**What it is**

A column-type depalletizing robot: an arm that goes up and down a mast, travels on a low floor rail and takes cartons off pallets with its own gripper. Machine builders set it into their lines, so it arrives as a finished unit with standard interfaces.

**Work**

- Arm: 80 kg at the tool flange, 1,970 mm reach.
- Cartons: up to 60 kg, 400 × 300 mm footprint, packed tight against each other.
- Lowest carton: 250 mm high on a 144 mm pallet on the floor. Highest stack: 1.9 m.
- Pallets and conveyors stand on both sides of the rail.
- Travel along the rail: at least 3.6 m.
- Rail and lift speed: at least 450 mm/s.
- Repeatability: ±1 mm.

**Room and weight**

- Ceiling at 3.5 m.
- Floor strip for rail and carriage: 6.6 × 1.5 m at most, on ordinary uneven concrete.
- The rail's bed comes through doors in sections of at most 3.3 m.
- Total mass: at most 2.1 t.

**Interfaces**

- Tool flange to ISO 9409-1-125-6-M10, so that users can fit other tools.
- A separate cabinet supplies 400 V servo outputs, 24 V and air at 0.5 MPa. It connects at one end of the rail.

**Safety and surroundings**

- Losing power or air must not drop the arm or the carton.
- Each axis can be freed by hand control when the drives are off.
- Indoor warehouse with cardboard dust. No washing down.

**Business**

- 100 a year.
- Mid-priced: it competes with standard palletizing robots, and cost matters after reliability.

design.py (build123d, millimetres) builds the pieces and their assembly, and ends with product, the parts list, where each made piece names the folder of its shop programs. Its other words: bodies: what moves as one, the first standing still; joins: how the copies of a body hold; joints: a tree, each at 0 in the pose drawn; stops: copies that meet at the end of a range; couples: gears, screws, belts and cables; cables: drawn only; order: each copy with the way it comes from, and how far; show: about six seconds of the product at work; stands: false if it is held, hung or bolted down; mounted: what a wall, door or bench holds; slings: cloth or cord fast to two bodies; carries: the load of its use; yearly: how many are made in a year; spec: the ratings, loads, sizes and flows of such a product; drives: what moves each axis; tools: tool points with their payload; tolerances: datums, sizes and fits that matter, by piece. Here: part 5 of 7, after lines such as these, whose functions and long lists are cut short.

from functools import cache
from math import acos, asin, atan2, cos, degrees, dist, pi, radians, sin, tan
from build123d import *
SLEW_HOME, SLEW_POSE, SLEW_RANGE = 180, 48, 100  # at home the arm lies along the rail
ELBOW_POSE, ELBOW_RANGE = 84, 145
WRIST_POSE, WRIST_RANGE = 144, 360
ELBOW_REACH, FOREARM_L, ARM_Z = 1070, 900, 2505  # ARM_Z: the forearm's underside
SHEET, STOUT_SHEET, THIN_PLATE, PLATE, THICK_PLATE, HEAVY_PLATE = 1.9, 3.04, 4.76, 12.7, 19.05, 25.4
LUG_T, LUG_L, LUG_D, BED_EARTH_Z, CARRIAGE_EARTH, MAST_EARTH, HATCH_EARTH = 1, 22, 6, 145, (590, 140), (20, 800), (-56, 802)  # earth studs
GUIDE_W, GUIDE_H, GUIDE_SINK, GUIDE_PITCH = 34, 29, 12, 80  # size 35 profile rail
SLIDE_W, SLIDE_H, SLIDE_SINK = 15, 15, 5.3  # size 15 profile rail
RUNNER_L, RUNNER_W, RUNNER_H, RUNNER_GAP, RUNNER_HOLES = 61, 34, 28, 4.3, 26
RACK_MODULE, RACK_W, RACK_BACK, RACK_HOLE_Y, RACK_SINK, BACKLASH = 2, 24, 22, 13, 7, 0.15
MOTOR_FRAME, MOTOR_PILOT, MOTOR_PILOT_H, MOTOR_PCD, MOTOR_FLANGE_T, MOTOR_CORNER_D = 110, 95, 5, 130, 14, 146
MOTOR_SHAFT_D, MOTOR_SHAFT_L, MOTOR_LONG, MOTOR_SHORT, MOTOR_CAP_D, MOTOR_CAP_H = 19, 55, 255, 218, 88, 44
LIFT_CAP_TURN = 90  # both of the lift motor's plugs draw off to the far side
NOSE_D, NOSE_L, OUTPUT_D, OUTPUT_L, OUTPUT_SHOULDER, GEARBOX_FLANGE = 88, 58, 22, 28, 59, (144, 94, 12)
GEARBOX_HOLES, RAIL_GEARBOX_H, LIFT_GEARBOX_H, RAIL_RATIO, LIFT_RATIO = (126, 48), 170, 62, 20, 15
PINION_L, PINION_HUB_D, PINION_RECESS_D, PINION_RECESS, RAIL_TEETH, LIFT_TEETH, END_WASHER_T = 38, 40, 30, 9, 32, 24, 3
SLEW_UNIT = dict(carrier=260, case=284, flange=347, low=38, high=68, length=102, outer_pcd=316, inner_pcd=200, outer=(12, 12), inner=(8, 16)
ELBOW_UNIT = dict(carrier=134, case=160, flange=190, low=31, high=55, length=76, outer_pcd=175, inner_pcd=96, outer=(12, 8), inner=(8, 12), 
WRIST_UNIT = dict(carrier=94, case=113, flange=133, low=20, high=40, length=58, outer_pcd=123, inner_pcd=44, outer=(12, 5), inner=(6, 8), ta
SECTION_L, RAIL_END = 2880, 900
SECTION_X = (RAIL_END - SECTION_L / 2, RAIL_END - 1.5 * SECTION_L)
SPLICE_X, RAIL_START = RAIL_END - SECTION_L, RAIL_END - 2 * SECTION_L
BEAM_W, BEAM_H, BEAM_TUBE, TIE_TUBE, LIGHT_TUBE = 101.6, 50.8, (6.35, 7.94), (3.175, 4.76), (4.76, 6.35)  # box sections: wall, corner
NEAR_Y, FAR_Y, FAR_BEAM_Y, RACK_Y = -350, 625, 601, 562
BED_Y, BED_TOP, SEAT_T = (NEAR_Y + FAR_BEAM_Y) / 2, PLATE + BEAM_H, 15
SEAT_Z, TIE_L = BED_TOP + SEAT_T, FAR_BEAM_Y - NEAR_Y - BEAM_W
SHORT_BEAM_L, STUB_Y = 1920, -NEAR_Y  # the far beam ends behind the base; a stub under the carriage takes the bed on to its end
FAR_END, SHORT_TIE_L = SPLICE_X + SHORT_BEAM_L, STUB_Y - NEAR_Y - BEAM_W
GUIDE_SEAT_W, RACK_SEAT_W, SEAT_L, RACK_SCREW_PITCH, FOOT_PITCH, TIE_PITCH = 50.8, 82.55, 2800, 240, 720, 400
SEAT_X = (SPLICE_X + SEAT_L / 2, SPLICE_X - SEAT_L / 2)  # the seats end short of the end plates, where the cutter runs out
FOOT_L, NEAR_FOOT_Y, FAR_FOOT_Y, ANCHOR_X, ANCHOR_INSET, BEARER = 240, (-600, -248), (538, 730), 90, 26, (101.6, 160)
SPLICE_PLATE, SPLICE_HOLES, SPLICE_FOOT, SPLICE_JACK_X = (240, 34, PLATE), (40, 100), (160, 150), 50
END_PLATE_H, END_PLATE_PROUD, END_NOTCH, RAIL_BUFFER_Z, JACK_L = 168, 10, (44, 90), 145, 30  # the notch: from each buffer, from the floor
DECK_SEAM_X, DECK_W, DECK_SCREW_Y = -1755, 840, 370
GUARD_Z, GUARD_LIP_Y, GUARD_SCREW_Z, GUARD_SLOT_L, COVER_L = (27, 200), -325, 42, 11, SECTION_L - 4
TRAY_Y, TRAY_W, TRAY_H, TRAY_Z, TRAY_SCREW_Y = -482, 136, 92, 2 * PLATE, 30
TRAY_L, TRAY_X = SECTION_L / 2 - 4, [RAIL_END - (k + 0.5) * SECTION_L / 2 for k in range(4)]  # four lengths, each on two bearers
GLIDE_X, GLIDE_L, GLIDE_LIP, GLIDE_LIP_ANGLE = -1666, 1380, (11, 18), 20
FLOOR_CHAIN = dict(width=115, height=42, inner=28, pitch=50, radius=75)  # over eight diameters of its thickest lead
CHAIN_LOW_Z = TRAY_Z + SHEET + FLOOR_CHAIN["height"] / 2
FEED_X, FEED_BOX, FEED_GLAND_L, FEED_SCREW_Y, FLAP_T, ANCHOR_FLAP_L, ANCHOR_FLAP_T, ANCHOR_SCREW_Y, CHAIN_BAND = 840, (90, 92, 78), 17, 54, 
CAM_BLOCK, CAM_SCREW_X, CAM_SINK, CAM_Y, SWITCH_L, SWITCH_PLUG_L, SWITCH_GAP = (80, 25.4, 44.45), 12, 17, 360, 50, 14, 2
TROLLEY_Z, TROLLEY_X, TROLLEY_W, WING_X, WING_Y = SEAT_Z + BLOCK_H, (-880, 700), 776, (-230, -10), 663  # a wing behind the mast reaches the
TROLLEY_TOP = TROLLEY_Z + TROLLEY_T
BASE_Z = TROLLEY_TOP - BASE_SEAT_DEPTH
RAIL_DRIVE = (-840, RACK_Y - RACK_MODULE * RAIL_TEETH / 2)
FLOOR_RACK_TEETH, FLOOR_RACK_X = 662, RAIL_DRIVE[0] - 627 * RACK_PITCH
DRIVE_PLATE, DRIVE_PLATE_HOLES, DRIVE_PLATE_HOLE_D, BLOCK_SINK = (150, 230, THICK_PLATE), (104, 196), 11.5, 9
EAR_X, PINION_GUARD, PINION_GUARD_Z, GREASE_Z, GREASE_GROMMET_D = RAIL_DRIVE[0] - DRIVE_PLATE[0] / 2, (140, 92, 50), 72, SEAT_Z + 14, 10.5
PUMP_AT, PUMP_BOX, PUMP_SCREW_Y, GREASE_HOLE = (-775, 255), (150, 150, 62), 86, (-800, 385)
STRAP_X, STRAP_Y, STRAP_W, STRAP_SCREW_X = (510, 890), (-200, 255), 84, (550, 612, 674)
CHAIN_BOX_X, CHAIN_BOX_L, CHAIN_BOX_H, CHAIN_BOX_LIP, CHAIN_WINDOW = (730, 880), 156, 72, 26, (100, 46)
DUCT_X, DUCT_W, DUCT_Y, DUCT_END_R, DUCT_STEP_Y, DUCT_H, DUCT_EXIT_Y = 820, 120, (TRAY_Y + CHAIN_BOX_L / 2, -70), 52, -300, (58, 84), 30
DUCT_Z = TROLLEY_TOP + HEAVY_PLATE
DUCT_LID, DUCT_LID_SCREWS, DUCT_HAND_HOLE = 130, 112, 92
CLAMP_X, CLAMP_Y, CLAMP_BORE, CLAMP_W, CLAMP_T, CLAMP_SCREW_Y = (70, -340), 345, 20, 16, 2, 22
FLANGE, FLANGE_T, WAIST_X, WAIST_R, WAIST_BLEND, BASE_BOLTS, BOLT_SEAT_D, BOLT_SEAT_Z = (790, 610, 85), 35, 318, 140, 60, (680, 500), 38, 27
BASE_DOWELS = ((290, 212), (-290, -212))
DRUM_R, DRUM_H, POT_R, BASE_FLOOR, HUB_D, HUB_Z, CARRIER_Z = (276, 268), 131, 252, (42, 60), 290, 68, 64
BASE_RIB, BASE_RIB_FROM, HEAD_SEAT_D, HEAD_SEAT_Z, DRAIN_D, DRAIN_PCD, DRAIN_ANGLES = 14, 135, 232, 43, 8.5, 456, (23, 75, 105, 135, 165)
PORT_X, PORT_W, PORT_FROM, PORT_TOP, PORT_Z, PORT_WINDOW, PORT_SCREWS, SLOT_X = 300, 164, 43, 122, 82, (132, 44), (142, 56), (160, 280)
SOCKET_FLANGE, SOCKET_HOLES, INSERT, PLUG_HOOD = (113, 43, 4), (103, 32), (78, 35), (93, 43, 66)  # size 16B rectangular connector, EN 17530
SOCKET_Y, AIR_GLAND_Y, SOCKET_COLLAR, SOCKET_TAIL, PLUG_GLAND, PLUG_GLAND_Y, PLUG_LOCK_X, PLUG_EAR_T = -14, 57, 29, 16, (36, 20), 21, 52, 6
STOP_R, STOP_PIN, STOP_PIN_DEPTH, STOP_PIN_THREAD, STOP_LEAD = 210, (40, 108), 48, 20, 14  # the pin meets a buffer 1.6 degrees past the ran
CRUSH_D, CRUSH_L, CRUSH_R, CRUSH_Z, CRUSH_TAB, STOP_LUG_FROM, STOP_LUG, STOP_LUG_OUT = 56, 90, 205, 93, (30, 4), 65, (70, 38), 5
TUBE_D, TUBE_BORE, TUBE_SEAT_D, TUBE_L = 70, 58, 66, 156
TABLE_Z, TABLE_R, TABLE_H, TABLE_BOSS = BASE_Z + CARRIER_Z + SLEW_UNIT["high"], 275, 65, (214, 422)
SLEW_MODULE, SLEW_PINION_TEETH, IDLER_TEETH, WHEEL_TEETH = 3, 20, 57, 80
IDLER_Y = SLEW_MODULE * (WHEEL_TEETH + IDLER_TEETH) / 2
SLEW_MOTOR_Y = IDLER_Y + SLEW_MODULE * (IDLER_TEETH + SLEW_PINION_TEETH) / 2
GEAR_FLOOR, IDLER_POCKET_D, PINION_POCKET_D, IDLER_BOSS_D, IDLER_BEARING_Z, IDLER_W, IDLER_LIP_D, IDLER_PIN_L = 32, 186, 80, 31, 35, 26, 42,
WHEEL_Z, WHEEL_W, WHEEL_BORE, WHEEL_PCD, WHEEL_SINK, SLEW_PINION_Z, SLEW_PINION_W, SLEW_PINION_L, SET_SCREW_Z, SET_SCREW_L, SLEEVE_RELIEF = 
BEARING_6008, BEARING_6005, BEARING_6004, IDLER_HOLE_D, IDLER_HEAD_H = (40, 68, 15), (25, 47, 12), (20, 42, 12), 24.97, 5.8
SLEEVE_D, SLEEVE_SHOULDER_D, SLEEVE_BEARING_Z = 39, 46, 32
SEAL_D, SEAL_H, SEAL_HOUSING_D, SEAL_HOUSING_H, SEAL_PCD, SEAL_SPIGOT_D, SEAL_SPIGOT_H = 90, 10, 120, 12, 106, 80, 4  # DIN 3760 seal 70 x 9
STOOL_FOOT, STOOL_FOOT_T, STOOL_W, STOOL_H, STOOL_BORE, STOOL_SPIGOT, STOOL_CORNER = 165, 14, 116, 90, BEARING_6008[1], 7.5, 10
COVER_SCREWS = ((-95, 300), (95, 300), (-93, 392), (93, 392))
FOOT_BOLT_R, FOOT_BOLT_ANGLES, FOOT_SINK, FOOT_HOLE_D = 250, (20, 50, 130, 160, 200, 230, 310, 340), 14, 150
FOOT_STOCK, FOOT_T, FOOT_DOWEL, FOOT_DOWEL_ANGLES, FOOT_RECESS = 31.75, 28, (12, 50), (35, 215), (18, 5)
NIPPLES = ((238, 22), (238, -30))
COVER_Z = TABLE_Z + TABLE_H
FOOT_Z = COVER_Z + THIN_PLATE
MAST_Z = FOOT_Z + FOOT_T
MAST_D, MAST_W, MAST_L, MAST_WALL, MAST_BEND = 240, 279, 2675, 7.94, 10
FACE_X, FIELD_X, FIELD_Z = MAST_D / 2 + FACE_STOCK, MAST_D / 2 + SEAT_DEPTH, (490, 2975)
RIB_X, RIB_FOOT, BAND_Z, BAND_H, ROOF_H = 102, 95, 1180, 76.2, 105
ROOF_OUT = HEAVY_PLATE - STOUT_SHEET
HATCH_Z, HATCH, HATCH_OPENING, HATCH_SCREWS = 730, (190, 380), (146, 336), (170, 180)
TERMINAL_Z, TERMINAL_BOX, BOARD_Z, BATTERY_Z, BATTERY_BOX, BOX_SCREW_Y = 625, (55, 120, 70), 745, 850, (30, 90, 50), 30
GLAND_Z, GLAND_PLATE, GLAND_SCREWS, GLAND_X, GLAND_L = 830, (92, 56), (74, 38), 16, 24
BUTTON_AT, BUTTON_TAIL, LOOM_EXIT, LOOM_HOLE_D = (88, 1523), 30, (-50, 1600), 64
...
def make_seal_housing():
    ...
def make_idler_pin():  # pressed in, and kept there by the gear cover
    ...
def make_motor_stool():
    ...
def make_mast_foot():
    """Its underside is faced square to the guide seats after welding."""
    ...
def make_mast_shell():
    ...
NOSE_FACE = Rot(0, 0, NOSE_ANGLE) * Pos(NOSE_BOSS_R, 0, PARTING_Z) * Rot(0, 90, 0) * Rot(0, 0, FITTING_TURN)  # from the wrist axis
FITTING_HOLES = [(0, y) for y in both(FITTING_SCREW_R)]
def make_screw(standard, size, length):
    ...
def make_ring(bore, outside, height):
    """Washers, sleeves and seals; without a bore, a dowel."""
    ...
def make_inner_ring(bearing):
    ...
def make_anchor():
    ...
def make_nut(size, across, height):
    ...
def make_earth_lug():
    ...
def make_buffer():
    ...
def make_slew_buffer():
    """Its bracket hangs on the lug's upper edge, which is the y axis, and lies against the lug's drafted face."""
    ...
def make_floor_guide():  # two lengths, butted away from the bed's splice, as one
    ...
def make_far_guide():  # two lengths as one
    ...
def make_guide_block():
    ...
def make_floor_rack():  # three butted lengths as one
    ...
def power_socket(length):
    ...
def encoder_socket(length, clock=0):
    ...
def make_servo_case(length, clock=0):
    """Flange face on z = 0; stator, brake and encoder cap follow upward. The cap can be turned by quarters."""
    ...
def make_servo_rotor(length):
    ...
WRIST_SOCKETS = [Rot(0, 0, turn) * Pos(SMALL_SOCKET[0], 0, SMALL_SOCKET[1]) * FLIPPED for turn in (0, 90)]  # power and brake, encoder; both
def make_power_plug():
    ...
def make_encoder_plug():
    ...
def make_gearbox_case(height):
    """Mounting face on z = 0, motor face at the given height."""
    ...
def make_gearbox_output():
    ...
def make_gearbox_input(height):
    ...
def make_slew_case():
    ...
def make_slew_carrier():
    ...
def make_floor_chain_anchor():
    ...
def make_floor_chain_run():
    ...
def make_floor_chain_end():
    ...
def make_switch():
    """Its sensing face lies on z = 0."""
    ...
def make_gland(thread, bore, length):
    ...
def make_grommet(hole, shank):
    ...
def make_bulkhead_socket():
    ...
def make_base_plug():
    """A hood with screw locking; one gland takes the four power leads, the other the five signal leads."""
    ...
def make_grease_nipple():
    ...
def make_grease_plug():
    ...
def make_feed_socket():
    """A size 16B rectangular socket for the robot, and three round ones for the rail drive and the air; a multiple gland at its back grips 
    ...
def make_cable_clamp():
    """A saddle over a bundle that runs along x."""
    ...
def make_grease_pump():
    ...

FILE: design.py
# ================================================================ where everything stands, link by link
def facing(origin, x_dir, z_dir):
    return Plane(origin, x_dir, z_dir).location


def link(frame, places):
    return {name: on(frame, where) for name, where in places.items()}


MAST = Rot(0, 0, SLEW_HOME + SLEW_POSE)
SADDLE = MAST * facing((ROOT_X, 0, LIFT_DRIVE_Z), LEFT, FORE)
ARM = MAST * Pos(ROOT_X, 0, ARM_Z)
ELBOW = ARM * Pos(ARM_L, 0, 0)
FOREARM = ELBOW * Rot(0, 0, ELBOW_POSE)
TIP = FOREARM * Pos(FOREARM_L, 0, 0)
TOOL, SWIVEL = (TIP * Pos(0, 0, WRIST_UNIT_Z - TOOL_H) * Rot(0, 0, angle) for angle in (WRIST_POSE, DROP_ANGLE))
JAWS = (TOOL, TOOL * TURNED)
PORT = facing((PORT_X, 0, BASE_Z + PORT_Z), LEFT, FORE)
CHAIN_BOX = Pos(sum(CHAIN_BOX_X) / 2, TRAY_Y, DUCT_Z + CHAIN_BOX_H)
RAIL_GEARBOX = Pos(*RAIL_DRIVE, TROLLEY_TOP + DRIVE_PLATE[2]) * Rot(0, 0, 90)
RAIL_MOTOR = RAIL_GEARBOX * Pos(0, 0, RAIL_GEARBOX_H) * Rot(0, 0, -90)
SLEW_MOTOR = MAST * Pos(0, SLEW_MOTOR_Y, FOOT_Z + STOOL_H)
SLEW_MESH = Rot(0, 0, 180 / SLEW_PINION_TEETH)
SLEW_PINION = MAST * Pos(0, SLEW_MOTOR_Y, TABLE_Z + SLEW_PINION_Z) * SLEW_MESH
IDLER = MAST * Pos(0, IDLER_Y, TABLE_Z + IDLER_BEARING_Z) * Rot(0, 0, 90)
LIFT_MOTOR = SADDLE * Pos(0, 0, LIFT_GEARBOX_H) * TURNED
ELBOW_MOTOR = FOREARM * Pos(0, 0, ELBOW_MOTOR_Z) * Rot(0, 0, 90)
WRIST_MOTOR = FOREARM * Pos(WRIST_MOTOR_X, 0, SHELF_Z[0]) * FLIPPED
BEAM_Z, DECK_Z, GRIP_TOP = PLATE + BEAM_H / 2, BED_TOP + STOUT_SHEET, GRIP_DECK_Z + PLATE
FEET_X = [section + x for section in SECTION_X for x in FOOT_X]
FAR_FEET = [(x, FAR_FOOT_Y[1] + (STUB_Y - FAR_BEAM_Y) * (x > FAR_END)) for x in FEET_X]
FEET = [(x, y) for x, edge in FAR_FEET for y in (NEAR_FOOT_Y[0] + ANCHOR_INSET, edge - ANCHOR_INSET)]
SPLICE_FEET = [Pos(SPLICE_X, NEAR_FOOT_Y[1]) * TURNED, Pos(SPLICE_X, 2 * BED_Y - NEAR_FOOT_Y[1])]
JACKS = spots(UP, 0, FEET + [(x, NEAR_FOOT_Y[1] - ANCHOR_INSET) for x in FEET_X]) + [foot * Pos(x, ANCHOR_INSET) for foot in SPLICE_FEET for x in both(SPLICE_JACK_X)]
END_PLATES = [facing((RAIL_END, 0, 0), RIGHT, AFT), facing((RAIL_START, BED_Y, 0), LEFT, FORE)]
SPLICES = spots(LEFT, NEAR_Y + BEAM_W / 2, [(SPLICE_X, BEAM_Z)]) + spots(RIGHT, FAR_BEAM_Y - BEAM_W / 2, [(SPLICE_X, BEAM_Z)])
SOCKET = PORT * Pos(SOCKET_Y, 0, THIN_PLATE)
STOP_BLOCKS = [Pos(MAST_D / 2, 0, STOP_BLOCK_Z[0]), Pos(MAST_D / 2, 0, STOP_BLOCK_Z[1]) * FLIPPED]
STRIKERS = [Pos(0, 0, SADDLE_Z[0]) * FLIPPED, Pos(0, 0, SADDLE_Z[1])]
BOARDS = (MAST * facing((-MAST_D / 2, 0, BOARD_Z), RIGHT, FORE), TOOL * Pos(*GRIP_BOARD_AT, GRIP_TOP))


def motor_places(axis, frame, length, plug_turn=0, clock=0):
    return link(frame, {f"{axis} motor": [HERE], f"{axis} motor screw": spots(UP, MOTOR_FLANGE_T, MOTOR_HOLES),
                        f"{axis} power plug": [power_socket(length)], f"{axis} encoder plug": [encoder_socket(length, clock) * Rot(0, 0, plug_turn)]})


def gearbox_places(axis, frame):
    return link(frame, {f"{axis} gearbox": [HERE], f"{axis} gearbox screw": spots(UP, GEARBOX_FLANGE[2], corners(*GEARBOX_HOLES))})


def pinion_places(axis, frame):
    end = -OUTPUT_SHOULDER - PINION_L
    return link(frame, {f"{axis} gearbox output": [HERE], f"{axis} pinion": spots(UP, end), f"{axis} pinion washer": spots(DOWN, end + PINION_RECESS),
                        f"{axis} pinion screw": spots(DOWN, end + PINION_RECESS - END_WASHER_T)})


def board_places(where, frame):
    return link(frame, {f"{where} board": spots(UP, SPACER_H), f"{where} board spacer": spots(UP, 0, corners(*BOARD_HOLES)),
                        f"{where} board screw": spots(UP, SPACER_H + BOARD[2], corners(*BOARD_HOLES))})


def earth_places(where, frame):
    return link(frame, {f"{where} earth lug": [HERE], f"{where} earth screw": spots(UP, LUG_T)})


def pulley_places(which, frame):
    top = PULLEY_Z + PULLEY_H
    return link(frame, {f"{which} pulley": spots(UP, PULLEY_Z), f"{which} pulley washer": spots(UP, top), f"{which} pulley screw": spots(UP, top + END_WASHER_T)})


LINKS = {
    "bed": {
        "Bed beam": [*[Pos(x, NEAR_Y, BEAM_Z) for x in SECTION_X], Pos(SECTION_X[1], FAR_BEAM_Y, BEAM_Z) * TURNED],
        "Short beam": [Pos(SPLICE_X, FAR_BEAM_Y, BEAM_Z)],
        "Beam cap": spots(FORE, FAR_END, [(FAR_BEAM_Y, BEAM_Z)]),
        "Stub beam": [Pos(RAIL_END, STUB_Y, BEAM_Z)],
        "Cross tie": spots(UP, BEAM_Z, LONG_TIES),
        "Short tie": spots(UP, BEAM_Z, SHORT_TIES),
        "Guide seat": [Pos(x, NEAR_Y, BED_TOP) for x in SEAT_X],
        "Short seat": [Pos(SEAT_X[0], FAR_BEAM_Y, BED_TOP)],
        "Rack seat": [Pos(SEAT_X[1], FAR_BEAM_Y, BED_TOP)],
        "Near foot": [Pos(x, NEAR_FOOT_Y[0]) for x in FEET_X],
        "Far foot": [Pos(*at) * TURNED for at in FAR_FEET],
        "Splice foot": SPLICE_FEET,
        "Tray bearer": [Pos(x, TRAY_Y, PLATE) for x in FEET_X],
        "Short end plate": END_PLATES[:1],
        "End plate": END_PLATES[1:],
        "Jack screw": [jack * Pos(0, 0, JACK_L) for jack in JACKS],
        "Jack nut": [jack * Pos(0, 0, PLATE) for jack in JACKS],
        "Floor anchor": spots(UP, PLATE, [(x + dx, y) for x, y in FEET for dx in both(ANCHOR_X)]),
        "Splice plate": [wall * Pos(0, 0, -BEAM_TUBE[0] - SPLICE_PLATE[2]) for wall in SPLICES],
        "Splice screw": [wall * Pos(x, 0) for wall in SPLICES for h in SPLICE_HOLES for x in both(h)],
        "Rail buffer": [plate * Pos(x, RAIL_BUFFER_Z) for plate in END_PLATES for x in both(plate.position.Y - NEAR_Y)],
        "Floor guide": [Pos(SPLICE_X, NEAR_Y, SEAT_Z)],
        "Far guide": [Pos(SPLICE_X, FAR_Y, SEAT_Z)],
        "Floor guide screw": spots(UP, SEAT_Z + GUIDE_H - GUIDE_SINK, [(x, NEAR_Y) for x in FLOOR_HOLES]),
        "Far guide screw": spots(UP, SEAT_Z + GUIDE_H - GUIDE_SINK, [(x, FAR_Y) for x in FAR_HOLES]),
        "Floor rack": [Pos(FLOOR_RACK_X, RACK_Y, SEAT_Z)],
        "Floor rack screw": spots(UP, SEAT_Z + RACK_W - RACK_SINK, [(x, RACK_Y + RACK_HOLE_Y) for x in FLOOR_RACK_HOLES]),
        "Short deck": [Pos(DECK_SEAM_X, BED_Y, BED_TOP)],
        "Long deck": [Pos(RAIL_START, BED_Y, BED_TOP)],
        "Deck screw": spots(UP, DECK_Z, DECK_SCREWS),
        "Limit cam": spots(UP, DECK_Z, CAMS),
        "Cam screw": spots(UP, DECK_Z + CAM_BLOCK[2] - CAM_SINK, CAM_SCREWS),
        "Guide guard": [Pos(x, NEAR_Y - BEAM_W / 2) for x in SECTION_X],
        "Guide guard screw": spots(RIGHT, NEAR_Y - BEAM_W / 2 - STOUT_SHEET, [(section + x, GUARD_SCREW_Z) for section in SECTION_X for x in GUARD_SCREW_X]),
        "Chain tray": [Pos(x, TRAY_Y, TRAY_Z) for x in TRAY_X],
        "Tray screw": spots(UP, TRAY_Z + SHEET, TRAY_SCREWS),
        "Glide shelf": [Pos(x, TRAY_Y, CHAIN_LOW_Z + FLOOR_CHAIN["height"] / 2) for x in (GLIDE_X, GLIDE_X + 2 * FOOT_PITCH)],
        "Floor chain anchor": [Pos(0, TRAY_Y)],
        "Chain anchor screw": spots(UP, TRAY_Z + SHEET + ANCHOR_FLAP_T, ANCHOR_SCREWS),
        "Feed socket": [Pos(FEED_X, TRAY_Y, TRAY_Z + SHEET)],
        "Feed socket screw": spots(UP, TRAY_Z + SHEET + FLAP_T, FEED_SCREWS),
        "Tray nut": spots(DOWN, TRAY_Z, FEED_SCREWS + ANCHOR_SCREWS),
        **earth_places("Bed", facing((RAIL_END + THICK_PLATE / 2, NEAR_Y - BEAM_W / 2 - END_PLATE_PROUD, BED_EARTH_Z), AFT, RIGHT)),
    },
    "chain loop": {"Floor chain run": [Pos(0, TRAY_Y)]},

    "carriage": {
        "Floor block": spots(UP, SEAT_Z, NEAR_BLOCKS),
        "Far block": spots(UP, SEAT_Z, FAR_BLOCKS),
        "Rail carriage": spots(UP, TROLLEY_Z),
        "Pinion guard": [Pos(RAIL_DRIVE[0], RAIL_DRIVE[1] - PINION_GUARD[2])],
        "Guard grommet": spots(RIGHT, RAIL_DRIVE[1] - PINION_GUARD[2], [(RAIL_DRIVE[0], GREASE_Z)]),
        **earth_places("Carriage", Pos(*CARRIAGE_EARTH, TROLLEY_TOP)),
        "Floor block screw": spots(UP, TROLLEY_TOP - BLOCK_SINK, TROLLEY_SCREWS),
        "Drive plate": spots(UP, TROLLEY_TOP, [RAIL_DRIVE]),
        "Drive plate screw": spots(UP, TROLLEY_TOP + DRIVE_PLATE[2], corners(*DRIVE_PLATE_HOLES, *RAIL_DRIVE)),
        **gearbox_places("Rail", RAIL_GEARBOX),
        **motor_places("Rail", RAIL_MOTOR, MOTOR_LONG),
        "Rail switch": spots(UP, DECK_Z + CAM_BLOCK[2] + SWITCH_GAP, [RAIL_SWITCH]),
        "Rail switch nut": spots(UP, TROLLEY_TOP, [RAIL_SWITCH]),
        "Grease pump": spots(UP, TROLLEY_TOP, [PUMP_AT]),
        "Pump screw": spots(UP, TROLLEY_TOP + FLAP_T, PUMP_SCREWS),
        "Duct strap": [Pos(STRAP_X[0], y, TROLLEY_TOP) for y in STRAP_Y],
        "Strap screw": spots(UP, DUCT_Z, STRAP_SCREWS),
        "Duct bearer": [Pos(STRAP_X[1], sum(STRAP_Y) / 2, TROLLEY_TOP)],
        "Cable duct": [Pos(DUCT_X, 0, DUCT_Z)],
        "Duct roof": [Pos(DUCT_X, 0, DUCT_Z)],
        "Chain box": [CHAIN_BOX],
        "Duct lid": [CHAIN_BOX],
        "Duct lid screw": on(CHAIN_BOX, spots(UP, STOUT_SHEET, corners(DUCT_LID_SCREWS, DUCT_LID_SCREWS))),
        "Cable clamp": [Pos(x, CLAMP_Y, BASE_Z) for x in CLAMP_X],
        "Cable clamp screw": spots(UP, BASE_Z + CLAMP_T, CLAMP_SCREWS),
        "Floor chain end": [Pos(0, TRAY_Y)],
        "Chain end screw": spots(FORE, CHAIN_BOX_X[0] + STOUT_SHEET, CHAIN_END_SCREWS),
        "Base": spots(UP, BASE_Z),
        "Base bolt": spots(UP, BASE_Z + BOLT_SEAT_Z, corners(*BASE_BOLTS)),
        "Base dowel": spots(UP, TROLLEY_Z + 5, BASE_DOWELS),
        "Plug plate": [PORT],
        "Plug plate screw": on(PORT, spots(UP, THIN_PLATE, corners(*PORT_SCREWS))),
        "Base socket": [SOCKET],
        "Base socket screw": on(SOCKET, spots(UP, SOCKET_FLANGE[2], corners(*SOCKET_HOLES))),
        "Base plug": [SOCKET * Pos(0, 0, SOCKET_COLLAR)],
        "Base plug screw": on(SOCKET, spots(UP, SOCKET_COLLAR + PLUG_EAR_T, PLUG_LOCKS)),
        "Air gland": on(PORT, spots(UP, THIN_PLATE, [(AIR_GLAND_Y, 0)])),
        "Cable tube": spots(UP, BASE_Z + CARRIER_Z),
        "Slew buffer": on(Pos(0, 0, BASE_Z), SLEW_STOPS),
        "Slew buffer screw": [Pos(0, 0, BASE_Z) * stop * Pos(*p, CRUSH_TAB[1]) for stop in SLEW_STOPS for p in CRUSH_SCREWS],
        "Slew reducer carrier": spots(UP, BASE_Z + CARRIER_Z),
        "Slew carrier bolt": spots(DOWN, BASE_Z + HEAD_SEAT_Z, carrier_holes(SLEW_UNIT)),
    },
    "rail pinion": pinion_places("Rail", RAIL_GEARBOX),
    "rail rotor": {"Rail rotor": [RAIL_MOTOR], "Rail gearbox input": [RAIL_MOTOR * Pos(0, 0, -RAIL_GEARBOX_H)]},
    "mast": link(MAST, {
        "Slew reducer case": spots(UP, BASE_Z + CARRIER_Z),
        "Slew case bolt": spots(DOWN, BASE_Z + CARRIER_Z + SLEW_UNIT["low"], flange_holes(SLEW_UNIT)),
        "Turntable": spots(UP, TABLE_Z),
        "Stop pin": [Pos(STOP_R, 0, TABLE_Z + STOP_PIN_DEPTH)],
        "Stop pin screw": [Pos(STOP_R, 0, COVER_Z - BLOCK_SINK)],
        "Slew grease plug": on(Pos(0, 0, TABLE_Z), GREASE_OUTLETS),
        "Foot dowel": spots(UP, COVER_Z - FOOT_DOWEL[1] / 2, FOOT_DOWELS),
        "Pinion outer ring": [Pos(0, SLEW_MOTOR_Y, TABLE_Z + SLEW_PINION_Z + SLEEVE_BEARING_Z)],
        "Idler pin": [Pos(0, IDLER_Y, TABLE_Z + IDLER_BEARING_Z + 2 * BEARING_6005[2] - IDLER_PIN_L)],
        "Idler inner ring": [Pos(0, IDLER_Y, TABLE_Z + IDLER_BEARING_Z + z) for z in (0, BEARING_6005[2])],
        "Gear cover": spots(UP, COVER_Z),
        "Gear cover screw": spots(UP, FOOT_Z, COVER_SCREWS),
        "Seal housing": spots(UP, FOOT_Z),
        "Lip seal": spots(DOWN, FOOT_Z + SEAL_HOUSING_H),
        "Seal housing screw": spots(UP, FOOT_Z + SEAL_HOUSING_H, ring(SEAL_PCD, 4)),
        "Motor stool": [Pos(0, SLEW_MOTOR_Y, FOOT_Z)],
        "Stool screw": spots(UP, FOOT_Z + STOOL_FOOT_T, STOOL_HOLES),
        "Mast foot": spots(UP, FOOT_Z),
        "Foot bolt": spots(UP, MAST_Z - FOOT_SINK, FOOT_BOLTS),
        "Grease nipple": spots(UP, MAST_Z, NIPPLES),
        "Mast shell": [HERE],
        "Mast face": [HERE],
        "Mast top": spots(UP, MAST_Z + MAST_L),
        "Hoist ring": [Pos(LIFTING_X, 0, MAST_Z + MAST_L + THICK_PLATE)],
        "Mast rib": [turn * facing((x, MAST_W / 2, MAST_Z), LEFT, FORE) for turn in (HERE, TURNED) for x in both(RIB_X - HEAVY_PLATE / 2)],
        "Mast band": [Pos(0, y, BAND_Z) for y in both((MAST_W + HEAVY_PLATE) / 2)],
        "Band cheek": [turn * facing((x, MAST_W / 2, BAND_Z + BAND_H), LEFT, FORE) for turn in (HERE, TURNED) for x in both(RIB_X - STOUT_SHEET / 2)],
        "Band roof": [turn * facing((0, MAST_W / 2 + ROOF_OUT, BAND_Z + BAND_H), AFT, (0, ROOF_H, ROOF_OUT)) for turn in (HERE, TURNED)],
        "Trough pad": spots(RIGHT, -MAST_W / 2, [(LIFT_CHAIN_X[0], z) for z in TROUGH_PAD_Z]),
        "Chain trough": [Pos(TROUGH_X[0], LIFT_CHAIN_Y)],
        "Trough screw": spots(RIGHT, LIFT_CHAIN_Y + TROUGH_W / 2 - SHEET, [(LIFT_CHAIN_X[0], z) for z in TROUGH_PAD_Z]),
        "Lift chain anchor": [Pos(0, LIFT_CHAIN_Y)],
        "Lift anchor screw": spots(AFT, TROUGH_X[0], [(LIFT_CHAIN_Y + y, ANCHOR_SCREW_Z) for y in both(CHAIN_SCREW_Y)]),
        "Mast grommet": spots(RIGHT, -MAST_W / 2, [LOOM_EXIT]),
        "Mast hatch": [facing((-MAST_D / 2, 0, HATCH_Z), RIGHT, AFT)],
        "Hatch screw": spots(AFT, -MAST_D / 2 - SHEET, [(y, HATCH_Z + z) for y, z in HATCH_HOLES]),
        "Terminal block": [Pos(-MAST_D / 2, 0, TERMINAL_Z)],
        "Encoder battery": [Pos(-MAST_D / 2, 0, BATTERY_Z)],
        "Hatch box screw": spots(AFT, -MAST_D / 2 - SHEET, [(y, HATCH_Z + z) for y, z in BOX_HOLES]),
        "Spacer screw": spots(AFT, -MAST_D / 2 - SHEET, corners(*BOARD_HOLES, 0, BOARD_Z)),
        "Hatch earth lug": [facing((-MAST_D / 2, *HATCH_EARTH), DOWN, FORE)],
        "Hatch earth screw": spots(AFT, -MAST_D / 2 - SHEET, [HATCH_EARTH]),
        "Hatch earth nut": spots(FORE, LUG_T - MAST_D / 2, [HATCH_EARTH]),
        **earth_places("Mast", facing((FACE_X - THICK_PLATE, *MAST_EARTH), DOWN, AFT)),
        "Gland plate": spots(LEFT, MAST_W / 2, [(0, GLAND_Z)]),
        "Gland plate screw": spots(LEFT, MAST_W / 2 + THIN_PLATE, corners(*GLAND_SCREWS, 0, GLAND_Z)),
        "Mast gland": spots(LEFT, MAST_W / 2 + THIN_PLATE, [(x, GLAND_Z) for x in both(GLAND_X)]),
        "Brake button": spots(LEFT, MAST_W / 2, [BUTTON_AT]),
        "Brake selector": spots(AFT, -MAST_D / 2, [SELECTOR_AT]),
        **{name: [facing((LAMP_X, MAST_W / 2, LAMP_TOP), DOWN, RIGHT)] for name in ("LED strip", "Light diffuser", "Dark panel")},
        "Lift guide": [facing((MAST_D / 2, y, LIFT_GUIDE_Z), UP, FORE) for y in both(LIFT_GUIDE_Y)],
        "Lift guide screw": spots(FORE, MAST_D / 2 + GUIDE_H - GUIDE_SINK, LIFT_GUIDE_SCREWS),
        "Lift rack": [facing((MAST_D / 2, LIFT_RACK_Y, LIFT_RACK_Z), UP, FORE)],
        "Lift rack screw": spots(FORE, MAST_D / 2 + RACK_W - RACK_SINK, LIFT_RACK_SCREWS),
        "Lower bellows": [Pos(0, 0, GUIDE_CAP_Z[0])],
        "Upper bellows": [Pos(0, 0, STRIKER_Z[1])],
        "Bellows cap screw": spots(UP, GUIDE_CAP_Z[0] + BELLOWS_FRAME_T, BELLOWS_SCREWS) + spots(DOWN, GUIDE_CAP_Z[1] - BELLOWS_FRAME_T, BELLOWS_SCREWS),
        "Guide cap": [Pos(FACE_X, 0, GUIDE_CAP_Z[0]) * FLIPPED, Pos(FACE_X, 0, GUIDE_CAP_Z[1])],
        "Guide cap screw": spots(FORE, FACE_X + STOUT_SHEET, GUIDE_CAP_SCREWS),
        "Stop block": STOP_BLOCKS,
        "Stop block screw": spots(FORE, MAST_D / 2 + STOP_BLOCK[0] - STOP_SINK, STOP_SCREWS),
        "Lift buffer": [stop * Pos(LIFT_BUFFER_X - MAST_D / 2, 0) for stop in STOP_BLOCKS],
        "Lift switch": spots(AFT, FIELD_X + LIFT_SWITCH_PROUD, LIFT_SWITCHES),
        "Lift switch nut": [facing((FIELD_X, *at), UP, FORE) for at in LIFT_SWITCHES],
    }) | motor_places("Slew", SLEW_MOTOR, MOTOR_LONG, 90) | board_places("Mast", BOARDS[0]),
    "slew wheel": link(MAST, {
        "Slew reducer input": spots(UP, BASE_Z + CARRIER_Z),
        "Slew wheel": spots(UP, TABLE_Z + WHEEL_Z),
        "Slew wheel screw": spots(UP, TABLE_Z + WHEEL_Z + WHEEL_W - WHEEL_SINK, ring(WHEEL_PCD, 6)),
    }),
    "slew idler": link(IDLER, {"Slew idler": [HERE], "Idler outer ring": [HERE, Pos(0, 0, BEARING_6005[2])]}),
    "slew rotor": {
        "Slew rotor": [SLEW_MOTOR * SLEW_MESH],
        "Slew pinion": [SLEW_PINION],
        "Pinion inner ring": [SLEW_PINION * Pos(0, 0, SLEEVE_BEARING_Z)],
        "Pinion set screw": on(SLEW_PINION, spots(AFT, -MOTOR_SHAFT_D / 2 - SET_SCREW_L, [(0, SET_SCREW_Z)])),
    },
    "arm": link(SADDLE, {
        "Lift carriage": [HERE],
        "Lift block screw": spots(UP, -BLOCK_SINK, SADDLE_SCREWS),
        "Mesh block": [Pos(MESH_BLOCK_Y, 0)],
        "Mesh block screw": spots(UP, MESH_BLOCK[2], MESH_BLOCK_HOLES),
        "Mesh screw": spots(FORE, GEARBOX_FLANGE[0] / 2 + MESH_SCREW_L, [(0, MESH_SCREW_UP)]),
        "Mesh nut": spots(FORE, MESH_BLOCK_Y + MESH_BLOCK[0] / 2, [(0, MESH_SCREW_UP)]),
        "Rack oiler": [OILER_PORT],
    }) | link(MAST, {
        "Lift block": [facing((MAST_D / 2, y, z), UP, FORE) for y in both(LIFT_GUIDE_Y) for z in LIFT_BLOCK_Z],
        "Striker": STRIKERS,
        "Striker screw": [striker * Pos(*p, PLATE) for striker in STRIKERS for p in STRIKER_SCREWS],
        "Bellows screw": [striker * Pos(*p, PLATE + BELLOWS_FRAME_T) for striker in STRIKERS for p in BELLOWS_SCREWS],
        "Chain bracket": [Pos(SADDLE_X, -SADDLE_W / 2, BRACKET_Z)],
        "Chain bracket screw": spots(RIGHT, -SADDLE_W / 2 - STOUT_SHEET, [(SADDLE_X + SADDLE_T / 2, z) for z in BRACKET_SCREW_Z]),
        "Lift chain": [Pos(0, LIFT_CHAIN_Y)],
        "Lift chain screw": spots(FORE, CHAIN_LUG_X + STOUT_SHEET, [(LIFT_CHAIN_Y + y, BRACKET_Z) for y in both(CHAIN_SCREW_Y)]),
    }) | link(ARM, {
        "Inner arm": [HERE],
        "Root bolt": spots(FORE, ROOT_SEAT_X, ROOT_BOLTS),
        "Root dowel": spots(FORE, -ROOT_DOWEL[1] / 2, ROOT_DOWELS),
        **earth_places("Arm", facing((ROOT_SEAT_X, *ARM_EARTH), RIGHT, FORE)),
        "Arm grommet": spots(RIGHT, -ARM_PORT_Y - STOUT_SHEET, [ARM_PORT]),
        "Arm cover": [HERE],
        "Arm cover screw": spots(RIGHT, -ARM_PORT_Y - STOUT_SHEET, ARM_COVER_SCREWS),
        "Arm blank screw": ARM_BLANKS,
        "Conduit tower": [Pos(TOWER_X, 0, TOWER_Z)],
        "Tower screw": spots(UP, TOWER_Z + TOWER_FOOT[2], corners(*TOWER_SCREWS, TOWER_X)),
    }) | link(ELBOW, {
        "Elbow reducer carrier": spots(UP, -ELBOW_UNIT["high"]),
        "Elbow carrier bolt": spots(DOWN, POT_FLOOR[0], carrier_holes(ELBOW_UNIT)),
        "Carrier grease plug": spots(DOWN, -ELBOW_UNIT["high"]),
        "Elbow cap": spots(DOWN, POT_Z[0]),
        "Elbow cap screw": spots(DOWN, POT_Z[0] - STOUT_SHEET, ring(POT_CAP_PCD, 4)),
    }) | gearbox_places("Lift", SADDLE) | motor_places("Lift", LIFT_MOTOR, MOTOR_LONG, 180, LIFT_CAP_TURN),
    "lift pinion": pinion_places("Lift", SADDLE),
    "lift rotor": {"Lift rotor": [LIFT_MOTOR], "Lift gearbox input": [SADDLE * TURNED]},
    "forearm": link(FOREARM, {
        "Forearm": [HERE],
        "Elbow reducer case": spots(UP, -ELBOW_UNIT["high"]),
        "Elbow case screw": spots(DOWN, ELBOW_UNIT["low"] - ELBOW_UNIT["high"], flange_holes(ELBOW_UNIT)),
        "Motor collar": [Pos(0, 0, PAD_Z), Pos(0, 0, PAD_Z) * TURNED],
        "Belt cap": [Pos(WRIST_MOTOR_X, 0, PAD_Z)],
        "Wrist cap": [Pos(FOREARM_L, 0, PAD_Z)],
        "Forearm cap screw": spots(UP, PAD_Z + STOUT_SHEET, [p for opening in (WELL, BELT_HATCH, WRIST_HATCH) for p in hatch_holes(opening)]),
        "Wrist motor screw": spots(UP, SHELF_Z[1], ring(SMALL_PCD, 4, x=WRIST_MOTOR_X)),
        "Wrist motor nut": spots(DOWN, SHELF_Z[0] - SMALL_FLANGE_T, ring(SMALL_PCD, 4, x=WRIST_MOTOR_X)),
        "Wrist belt": [Pos(WRIST_MOTOR_X, 0, PULLEY_Z + PULLEY_H / 2)],
        "Motor cup": spots(DOWN, BELLY_Z, [(WRIST_MOTOR_X, 0)]),
        "Motor cup screw": spots(DOWN, BELLY_Z - CUP_RIM_T, hatch_holes(BELLY_HATCH)),
        "Nose cover screw": [on_head(*p) * Pos(0, 0, PRINT_WALL + 0.05) for p in NOSE_SCREWS],
        "Conduit gland": [DROP_OUTLET],
        "Forearm gland": spots(UP, FOREARM_H, FOREARM_GLANDS),
        "Eye blank screw": spots(UP, FOREARM_H, [EYE_THREAD]),
        "Rating plate": [RATING_FACE],
        "Rating plate screw": [hole * Pos(0, 0, SHEET) for hole in RATING_HOLES],
        "Elbow grease plug": [ELBOW_INLET],
        "Elbow pad": ELBOW_PADS,
        "Elbow pad screw": [hole * Pos(0, 0, ELBOW_PAD[2] - ELBOW_PAD_SINK) for hole in ELBOW_PAD_HOLES],
    }) | link(TIP, {
        "Wrist reducer case": spots(UP, WRIST_UNIT_Z),
        "Wrist case screw": spots(DOWN, WRIST_UNIT_Z + WRIST_UNIT["low"], flange_holes(WRIST_UNIT)),
        "Input housing": spots(UP, INPUT_Z),
        "Input housing screw": spots(UP, INPUT_Z + INPUT_FLANGE_T, ring(INPUT_PCD, 4)),
        "Wrist grease plug": spots(UP, INPUT_Z + INPUT_FLANGE_T, WRIST_GREASE),
        "Input outer ring": [Pos(0, 0, INPUT_BEARING_Z + z) for z in (0, BEARING_6004[2])],
        "Bearing keeper": spots(UP, INPUT_TOP_Z),
        "Keeper screw": spots(UP, INPUT_TOP_Z + SHEET, ring(KEEPER_PCD, 3)),
        "Nose cover": [HERE],
        "Conduit elbow": [NOSE_FACE],
        "Conduit elbow screw": on(NOSE_FACE, spots(UP, FITTING_T, FITTING_HOLES)),
    }) | link(SWIVEL, {
        "Swivel stator": [HERE],
        "Swivel screw": spots(DOWN, SWIVEL_Z[0] + SWIVEL_SINK, ring(SWIVEL_PCD, 4)),
        "Stator fitting": [STATOR_PORT],
        "Brush block": [HERE],
        "Brush screw": spots(DOWN, BRUSH_SCREW_Z, BRUSH_SCREWS),
        "Drop duct": [HERE],
        "Drop duct screw": spots(UP, SWIVEL_Z[1] + PRINT_WALL, DROP_SCREWS),
    }) | link(WRIST_MOTOR, {"Wrist motor": [HERE], "Wrist plug": WRIST_SOCKETS[:1], "Wrist encoder plug": WRIST_SOCKETS[1:]}) | motor_places("Elbow", ELBOW_MOTOR, MOTOR_SHORT),
    "elbow rotor": link(ELBOW_MOTOR, {"Elbow rotor": [HERE], "Elbow reducer input": [HERE], "Input gear screw": spots(DOWN, -MOTOR_SHAFT_L - INPUT_GEAR_END)}),
    "wrist shaft": link(TIP, {"Wrist reducer input": [HERE], "Shaft key": [HERE], "Input inner ring": [Pos(0, 0, INPUT_BEARING_Z + z) for z in (0, BEARING_6004[2])]}) | pulley_places("Large", TIP),
    "wrist rotor": {"Wrist rotor": [WRIST_MOTOR]} | pulley_places("Small", FOREARM * Pos(WRIST_MOTOR_X, 0)),

    "gripper": link(TOOL, {
        "Wrist reducer carrier": spots(UP, TOOL_H),
        "Tool flange": [HERE],
        "Tool flange screw": spots(DOWN, TOOL_SINK, carrier_holes(WRIST_UNIT)),
        "Swivel rotor": [HERE],
        "Swivel drive screw": spots(DOWN, SWIVEL_SINK, ring(*SWIVEL_DRIVE)),
        "Swivel O-ring": [Pos(0, 0, z) for z in O_RING_Z],
        "Air way plug": ROTOR_RISERS,
        "Rotor fitting": ROTOR_PORTS[:1],
        "Rotor plug": ROTOR_PORTS[1:],
        "Rotor gland": [ROTOR_LEAD],
        "Slip ring": spots(UP, SKIRT_Z[1]),
        "Adapter plate": [HERE],
        "Centring ring": [HERE],
        "Tool dowel": [Pos(TOOL_PCD / 2, 0, -12)],
        "Adapter screw": spots(DOWN, -PLATE, ring(TOOL_PCD, 6)),
        "Gripper hub": spots(UP, GRIP_TOP),
        "Hub grommet": [place for way in (FORE, AFT) for place in spots(way, way[0] * HUB[0] / 2, [HUB_HOLE])],
        "Hub gusset": [turn * facing((HUB[0] / 2, y, GRIP_TOP), FORE, RIGHT) for turn in (HERE, TURNED) for y in both(GUSSET_Y)],
        "Gripper deck": spots(UP, GRIP_DECK_Z),
        "Jaw guide": [facing((x, -SLIDE_L / 2, GRIP_DECK_Z), LEFT, DOWN) for x in SLIDE_X],
        "Jaw guide screw": spots(DOWN, GRIP_DECK_Z - SLIDE_H + SLIDE_SINK, SLIDE_SCREWS),
        "Jaw cylinder": [turn * Pos(x, CYLINDER_Y, CYLINDER_Z) for turn in (HERE, TURNED) for x in both(CYLINDER_X)],
        "Cylinder screw": spots(UP, GRIP_TOP, CYLINDER_HOLES),
        "Link stud": spots(DOWN, GRIP_DECK_Z, [(LINK_X, 0)]),
        "Cup cylinder": spots(UP, GRIP_DECK_Z),
        "Cup cylinder screw": spots(DOWN, GRIP_DECK_Z - CUP_CYLINDER[1], corners(CUP_CYLINDER_SCREWS, CUP_CYLINDER_SCREWS)),
        "Rod bush": spots(DOWN, GRIP_DECK_Z, GUIDE_RODS),
        "Rod bush screw": spots(DOWN, GRIP_DECK_Z - BUSH_FLANGE[1], BUSH_SCREWS),
        "Valve terminal": [Pos(VALVE_X, 0, GRIP_TOP)],
        "Valve coil": [Pos(VALVE_X + COIL_X, y, GRIP_TOP + VALVE_BOX[2]) for y in row(COIL_PITCH, 3)],
        "Vacuum ejector": [Pos(*EJECTOR_AT, GRIP_TOP)],
        "Air unit screw": spots(UP, GRIP_TOP + FLAP_T, AIR_SCREWS),
        "Valve hood": [TURNED * Pos(GRIP_DECK[0] / 2, 0, GRIP_TOP + VALVE_HOOD[1])],
        "Ejector hood": [Pos(GRIP_DECK[0] / 2, 0, GRIP_TOP + PUMP_HOOD[1])],
        "Hood grommet": spots(FORE, GRIP_DECK[0] / 2 + SHEET, [(HOOD_LEAD[0], GRIP_TOP + PUMP_HOOD[1] + HOOD_LEAD[1])]),
        "Hood screw": [p for turn in (HERE, TURNED) for p in on(turn, spots(FORE, GRIP_DECK[0] / 2 + SHEET, [(y, GRIP_TOP - PLATE / 2) for y in both(HOOD_SCREW_Y)]))],
    }) | board_places("Gripper", BOARDS[1]),
    "link pinion": {"Link pinion": [TOOL * Pos(LINK_X, 0, GRIP_DECK_Z - LINK_STUD[1] + 0.2)]},
    "cups": link(TOOL, {
        "Cup piston": spots(UP, GRIP_DECK_Z),
        "Cup piston screw": spots(DOWN, CUP_SEAT_Z),
        "Guide rod": spots(UP, CUP_PLATE_Z, GUIDE_RODS),
        "Cup plate": spots(UP, CUP_PLATE_Z),
        "Cup plate screw": spots(DOWN, CUP_SEAT_Z, GUIDE_RODS),
        "Suction cup": spots(UP, CUP_SEAT_Z, CUPS),
        "Cup nut": spots(UP, CUP_PLATE_Z, CUPS),
        "Groove cover": spots(UP, CUP_SEAT_Z + SHEET),
        "Vacuum inlet": [Pos(x, 0, CUP_PLATE_Z) * turn for x, turn in zip(VACUUM_INLET_X, (TURNED, HERE))],
    }),
}
JAW = {
    "Jaw block": [facing((x, RUNNER_Y, GRIP_DECK_Z), LEFT, DOWN) for x in SLIDE_X],
    "Jaw shoe": [Pos(x, 0, SHOE_Z) * Rot(0, 180 * (x < 0), 0) for x in both(POST_X)],
    "Shoe screw": spots(DOWN, SHOE_Z - SHOE_T / 2, [p for x in SLIDE_X for p in corners(RUNNER_HOLES, RUNNER_HOLES, x, RUNNER_Y)]),
    "Jaw post": [Pos(x, POST_Y) for x in both(POST_X)],
    "Post screw": spots(LEFT, POST_Y + POST[1] - POST_SINK, [(x + dx, SHOE_Z) for x in both(POST_X) for dx in both(SHOE_SCREW_X)]),
    "Top bar": [Pos(0, BAR_Y, CYLINDER_Z)],
    "Middle bar": [Pos(0, BAR_Y, MID_BAR_Z)],
    "Bar screw": [place for way in (FORE, AFT) for place in spots(way, way[0] * (POST_X + POST[0] / 2), [(BAR_Y, CYLINDER_Z), (BAR_Y, MID_BAR_Z)])],
    "Grip bar": [Pos(0, POST_Y + POST[1], JAW_PLATE_Z)],
    "Jaw pad": [Pos(0, POST_Y + POST[1] - GRIP_BAR[1], JAW_PLATE_Z)],
    "Jaw plate": [Pos(0, POST_Y + POST[1], JAW_PLATE_Z)],
    "Jaw plate screw": spots(LEFT, POST_Y + POST[1] + THIN_PLATE, [(x, z) for x in both(POST_X) for z in JAW_SCREW_Z]),
    "Cylinder rod": [Pos(x, CYLINDER_Y, CYLINDER_Z) for x in both(CYLINDER_X)],
    "Rod screw": spots(LEFT, BAR_Y + TOP_BAR[0] / 2 - BLOCK_SINK, [(x, CYLINDER_Z) for x in both(CYLINDER_X)]),
}
JAW_LINK = {"Link rack": spots(UP, CYLINDER_Z), "Link rack screw": spots(LEFT, BAR_Y + TOP_BAR[0] / 2 - BLOCK_SINK, [(LINK_SCREW_X, CYLINDER_Z)])}
PLACES = ({name: where for places in LINKS.values() for name, where in places.items()} | {name: on(JAWS[0], where) + on(JAWS[1], where) for name, where in JAW.items()}
          | {name: [jaw * Pos(x, 0) * where[0] for jaw, x in zip(JAWS, LINK_RACK_X)] for name, where in JAW_LINK.items()})

SCREW_SIZES = {  # cap screws are class 12.9, the others 10.9; all but the earth and cover screws are set with medium threadlocker
    ("ISO4762", 3, 16): ("Brush screw",),
    ("ISO4762", 4, 16): ("Input housing screw", "Seal housing screw", "Rod bush screw"),
    ("ISO4762", 4, 20): ("Jaw guide screw",),
    ("ISO4762", 4, 25): ("Shoe screw",),
    ("ISO4762", 4, 35): ("Cam screw",),
    ("ISO4762", 5, 16): ("Base plug screw",),
    ("ISO4762", 5, 20): ("Swivel drive screw", "Cylinder screw"),
    ("ISO4762", 5, 35): ("Wrist case screw",),
    ("ISO4762", 6, 16): ("Gear cover screw", "Pump screw"),
    ("ISO4762", 6, 20): ("Input gear screw", "Link rack screw"),
    ("ISO4762", 6, 25): ("Slew wheel screw",),
    ("ISO4762", 6, 30): ("Floor rack screw", "Lift rack screw", "Swivel screw", "Mesh block screw"),
    ("ISO4762", 6, 140): ("Cup cylinder screw",),
    ("ISO4762", 8, 20): ("Rod screw",),
    ("ISO4762", 8, 25): ("Floor block screw", "Rail gearbox screw", "Lift gearbox screw", "Rail motor screw", "Lift motor screw", "Stop pin screw"),
    ("ISO4762", 8, 30): ("Floor guide screw", "Far guide screw", "Lift guide screw", "Slew motor screw", "Elbow motor screw", "Striker screw"),
    ("ISO4762", 8, 35): ("Stool screw", "Tool flange screw"),
    ("ISO4762", 8, 40): ("Elbow case screw", "Post screw"),
    ("ISO4762", 8, 45): ("Lift block screw",),
    ("ISO4762", 10, 20): ("Splice screw",),
    ("ISO4762", 10, 25): ("Adapter screw",),
    ("ISO4762", 10, 40): ("Drive plate screw",),
    ("ISO4762", 10, 45): ("Strap screw", "Stop block screw"),
    ("ISO4762", 12, 35): ("Elbow carrier bolt",),
    ("ISO4762", 12, 45): ("Slew case bolt", "Root bolt"),
    ("ISO4762", 16, 45): ("Slew carrier bolt", "Foot bolt"),
    ("ISO4762", 20, 50): ("Base bolt",),
    ("ISO7380", 3, 5): ("Spacer screw", "Mast board screw"),
    ("ISO7380", 3, 6): ("Gripper board screw",),
    ("ISO7380", 3, 8): ("Keeper screw", "Rating plate screw"),
    ("ISO7380", 3, 10): ("Drop duct screw",),
    ("ISO7380", 4, 6): ("Bellows cap screw",),
    ("ISO7380", 4, 8): ("Deck screw", "Duct lid screw", "Base socket screw", "Bellows screw"),
    ("ISO7380", 4, 10): ("Feed socket screw", "Hatch box screw", "Guide cap screw", "Tower screw", "Elbow cap screw", "Nose cover screw"),
    ("ISO7380", 4, 12): ("Chain anchor screw", "Forearm cap screw", "Motor cup screw", "Air unit screw", "Arm cover screw"),
    ("ISO7380", 5, 8): ("Lift anchor screw",),
    ("ISO7380", 5, 10): ("Hatch screw", "Lift chain screw", "Elbow pad screw"),
    ("ISO7380", 5, 12): ("Plug plate screw", "Gland plate screw", "Chain end screw"),
    ("ISO7380", 6, 8): ("Arm blank screw",),
    ("ISO7380", 6, 10): ("Guide guard screw", "Bed earth screw", "Carriage earth screw", "Mast earth screw", "Hatch earth screw", "Arm earth screw"),
    ("ISO7380", 6, 12): ("Tray screw", "Trough screw", "Chain bracket screw", "Hood screw", "Cable clamp screw"),
    ("ISO7380", 6, 16): ("Jaw plate screw", "Large pulley screw", "Small pulley screw", "Slew buffer screw"),
    ("ISO7380", 6, 25): ("Wrist motor screw",),
    ("ISO7380", 6, 50): ("Bar screw",),
    ("ISO7380", 8, 10): ("Eye blank screw",),
    ("ISO7380", 8, 20): ("Rail pinion screw", "Lift pinion screw"),
    ("ISO7380", 8, 25): ("Cup plate screw",),
    ("ISO7380", 10, 25): ("Cup piston screw",),
    ("ISO4017", 6, MESH_SCREW_L): ("Mesh screw",),
    ("ISO4017", 12, JACK_L): ("Jack screw",),
    ("ISO4026", 6, 6): ("Air way plug",),
    ("ISO4026", 8, SET_SCREW_L): ("Pinion set screw",),
    ("TAPPING", 3.9, 13): ("Conduit elbow screw",),
}
SCREWS = {name: size for size, names in SCREW_SIZES.items() for name in names}


def placed(name, piece):
    return [place * piece for place in PLACES[name]]


def screws(name):
    return placed(name, make_screw(*SCREWS[name]))


if __name__ == "__main__":
    assembly = Compound(children=[
        *placed("Bed beam", make_bed_beam()),  # Bed beam
        *placed("Short beam", make_short_beam()),  # Short beam
        *placed("Beam cap", make_beam_cap()),  # Beam cap
        *placed("Stub beam", make_stub_beam()),  # Stub beam
        *placed("Short tie", make_short_tie()),  # Short tie
        *placed("Cross tie", make_cross_tie()),  # Cross tie
        *placed("Guide seat", make_guide_seat()),  # Guide seat
        *placed("Rack seat", make_rack_seat()),  # Rack seat
        *placed("Short seat", make_short_seat()),  # Short seat
        *placed("Near foot", make_near_foot()),  # Near foot
        *placed("Far foot", make_far_foot()),  # Far foot
        *placed("Splice foot", make_splice_foot()),  # Splice foot
        *placed("Tray bearer", make_tray_bearer()),  # Tray bearer
        *placed("End plate", make_end_plate()),  # End plate
        *placed("Short end plate", make_short_end_plate()),  # Short end plate
        *screws("Jack screw"),  # Jack screw
        *placed("Jack nut", make_nut(12, 18, 10.8)),  # Jack nut
        *placed("Floor anchor", make_anchor()),  # Floor anchor
        *placed("Splice plate", make_splice_plate()),  # Splice plate
        *screws("Splice screw"),  # Splice screw
        *placed("Rail buffer", make_buffer()),  # Rail buffer
        *placed("Floor guide", make_floor_guide()),  # Floor guide
        *screws("Floor guide screw"),  # Floor guide screw
        *placed("Far guide", make_far_guide()),  # Far guide
        *screws("Far guide screw"),  # Far guide screw
        *placed("Floor rack", make_floor_rack()),  # Floor rack
        *screws("Floor rack screw"),  # Floor rack screw
        *placed("Short deck", make_short_deck()),  # Short deck
        *placed("Long deck", make_long_deck()),  # Long deck
        *screws("Deck screw"),  # Deck screw
        *placed("Limit cam", make_limit_cam()),  # Limit cam
        *screws("Cam screw"),  # Cam screw
        *placed("Guide guard", make_guide_guard()),  # Guide guard
        *screws("Guide guard screw"),  # Guide guard screw
        *placed("Chain tray", make_chain_tray()),  # Chain tray
        *screws("Tray screw"),  # Tray screw
        *placed("Glide shelf", make_glide_shelf()),  # Glide shelf
        *placed("Floor chain anchor", make_floor_chain_anchor()),  # Floor chain anchor
        *placed("Floor chain run", make_floor_chain_run()),  # Floor chain run
        *screws("Chain anchor screw"),  # Chain anchor screw
        *placed("Feed socket", make_feed_socket()),  # Feed socket
        *screws("Feed socket screw"),  # Feed socket screw
        *placed("Tray nut", make_nut(4, 7, 3.2)),  # Tray nut
        *placed("Bed earth lug", make_earth_lug()),  # Bed earth lug
        *screws("Bed earth screw"),  # Bed earth screw
        *placed("Floor block", make_guide_block()),  # Floor block
        *placed("Far block", make_guide_block()),  # Far block
        *placed("Rail carriage", make_rail_carriage()),  # Rail carriage
        *placed("Pinion guard", make_pinion_guard()),  # Pinion guard
        *placed("Guard grommet", make_grommet(GREASE_GROMMET_D, 5)),  # Guard grommet
        *placed("Carriage earth lug", make_earth_lug()),  # Carriage earth lug
        *screws("Carriage earth screw"),  # Carriage earth screw
        *screws("Floor block screw"),  # Floor block screw
        *placed("Drive plate", make_drive_plate()),  # Drive plate
        *screws("Drive plate screw"),  # Drive plate screw
        *placed("Rail gearbox", make_gearbox_case(RAIL_GEARBOX_H)),  # Rail gearbox
        *screws("Rail gearbox screw"),  # Rail gearbox screw
        *placed("Rail motor", make_servo_case(MOTOR_LONG)),  # Rail motor
        *screws("Rail motor screw"),  # Rail motor screw
        *placed("Rail power plug", make_power_plug()),  # Rail power plug
        *placed("Rail encoder plug", make_encoder_plug()),  # Rail encoder plug
        *placed("Rail switch", make_switch()),  # Rail switch
        *placed("Rail switch nut", make_nut(12, 17, 3)),  # Rail switch nut
        *placed("Grease pump", make_grease_pump()),  # Grease pump
        *screws("Pump screw"),  # Pump screw
        *placed("Duct strap", make_duct_strap()),  # Duct strap
        *screws("Strap screw"),  # Strap screw
        *placed("Cable duct", make_cable_duct()),  # Cable duct
        *placed("Duct roof", make_duct_roof()),  # Duct roof
        *placed("Duct bearer", make_duct_bearer()),  # Duct bearer
        *placed("Chain box", make_chain_box()),  # Chain box
        *placed("Duct lid", make_duct_lid()),  # Duct lid
        *screws("Duct lid screw"),  # Duct lid screw
        *placed("Cable clamp", make_cable_clamp()),  # Cable clamp
        *screws("Cable clamp screw"),  # Cable clamp screw
        *placed("Floor chain end", make_floor_chain_end()),  # Floor chain end
        *screws("Chain end screw"),  # Chain end screw
        *placed("Base", make_base()),  # Base
        *screws("Base bolt"),  # Base bolt
        *placed("Base dowel", make_ring(0, 16, 50)),  # Base dowel
        *placed("Plug plate", make_plug_plate()),  # Plug plate
        *screws("Plug plate screw"),  # Plug plate screw
        *placed("Base socket", make_bulkhead_socket()),  # Base socket
        *screws("Base socket screw"),  # Base socket screw
        *placed("Base plug", make_base_plug()),  # Base plug
        *screws("Base plug screw"),  # Base plug screw
        *placed("Air gland", make_gland(16, 10.5, GLAND_L)),  # Air gland
        *placed("Cable tube", make_cable_tube()),  # Cable tube
        *placed("Slew buffer", make_slew_buffer()),  # Slew buffer
        *screws("Slew buffer screw"),  # Slew buffer screw
        *placed("Slew reducer carrier", make_slew_carrier()),  # Slew reducer carrier
        *screws("Slew carrier bolt"),  # Slew carrier bolt
        *placed("Rail gearbox output", make_gearbox_output()),  # Rail gearbox output
        *placed("Rail pinion", make_rail_pinion()),  # Rail pinion
        *placed("Rail pinion washer", make_ring(8.4, 28, END_WASHER_T)),  # Rail pinion washer
        *screws("Rail pinion screw"),  # Rail pinion screw
        *placed("Rail rotor", make_servo_rotor(MOTOR_LONG)),  # Rail rotor
        *placed("Rail gearbox input", make_gearbox_input(RAIL_GEARBOX_H)),  # Rail gearbox input
        *placed("Slew reducer case", make_slew_case()),  # Slew reducer case
        *screws("Slew case bolt"),  # Slew case bolt
        *placed("Turntable", make_turntable()),  # Turntable
        *placed("Stop pin", make_stop_pin()),  # Stop pin
        *screws("Stop pin screw"),  # Stop pin screw
        *placed("Slew grease plug", make_grease_plug()),  # Slew grease plug
        *placed("Foot dowel", make_ring(0, *FOOT_DOWEL)),  # Foot dowel
        *placed("Idler pin", make_idler_pin()),  # Idler pin
        *placed("Idler inner ring", make_inner_ring(BEARING_6005)),  # Idler inner ring
        *placed("Gear cover", make_gear_cover()),  # Gear cover
        *screws("Gear cover screw"),  # Gear cover screw
        *placed("Seal housing", make_seal_housing()),  # Seal housing
        *placed("Lip seal", make_ring(TUBE_D, SEAL_D, SEAL_H)),  # Lip seal
        *screws("Seal housing screw"),  # Seal housing screw
        *placed("Motor stool", make_motor_stool()),  # Motor stool
        *screws("Stool screw"),  # Stool screw
        *placed("Mast foot", make_mast_foot()),  # Mast foot
        *screws("Foot bolt"),  # Foot bolt
        *placed("Grease nipple", make_grease_nipple()),  # Grease nipple
        *placed("Mast shell", make_mast_shell()),  # Mast shell
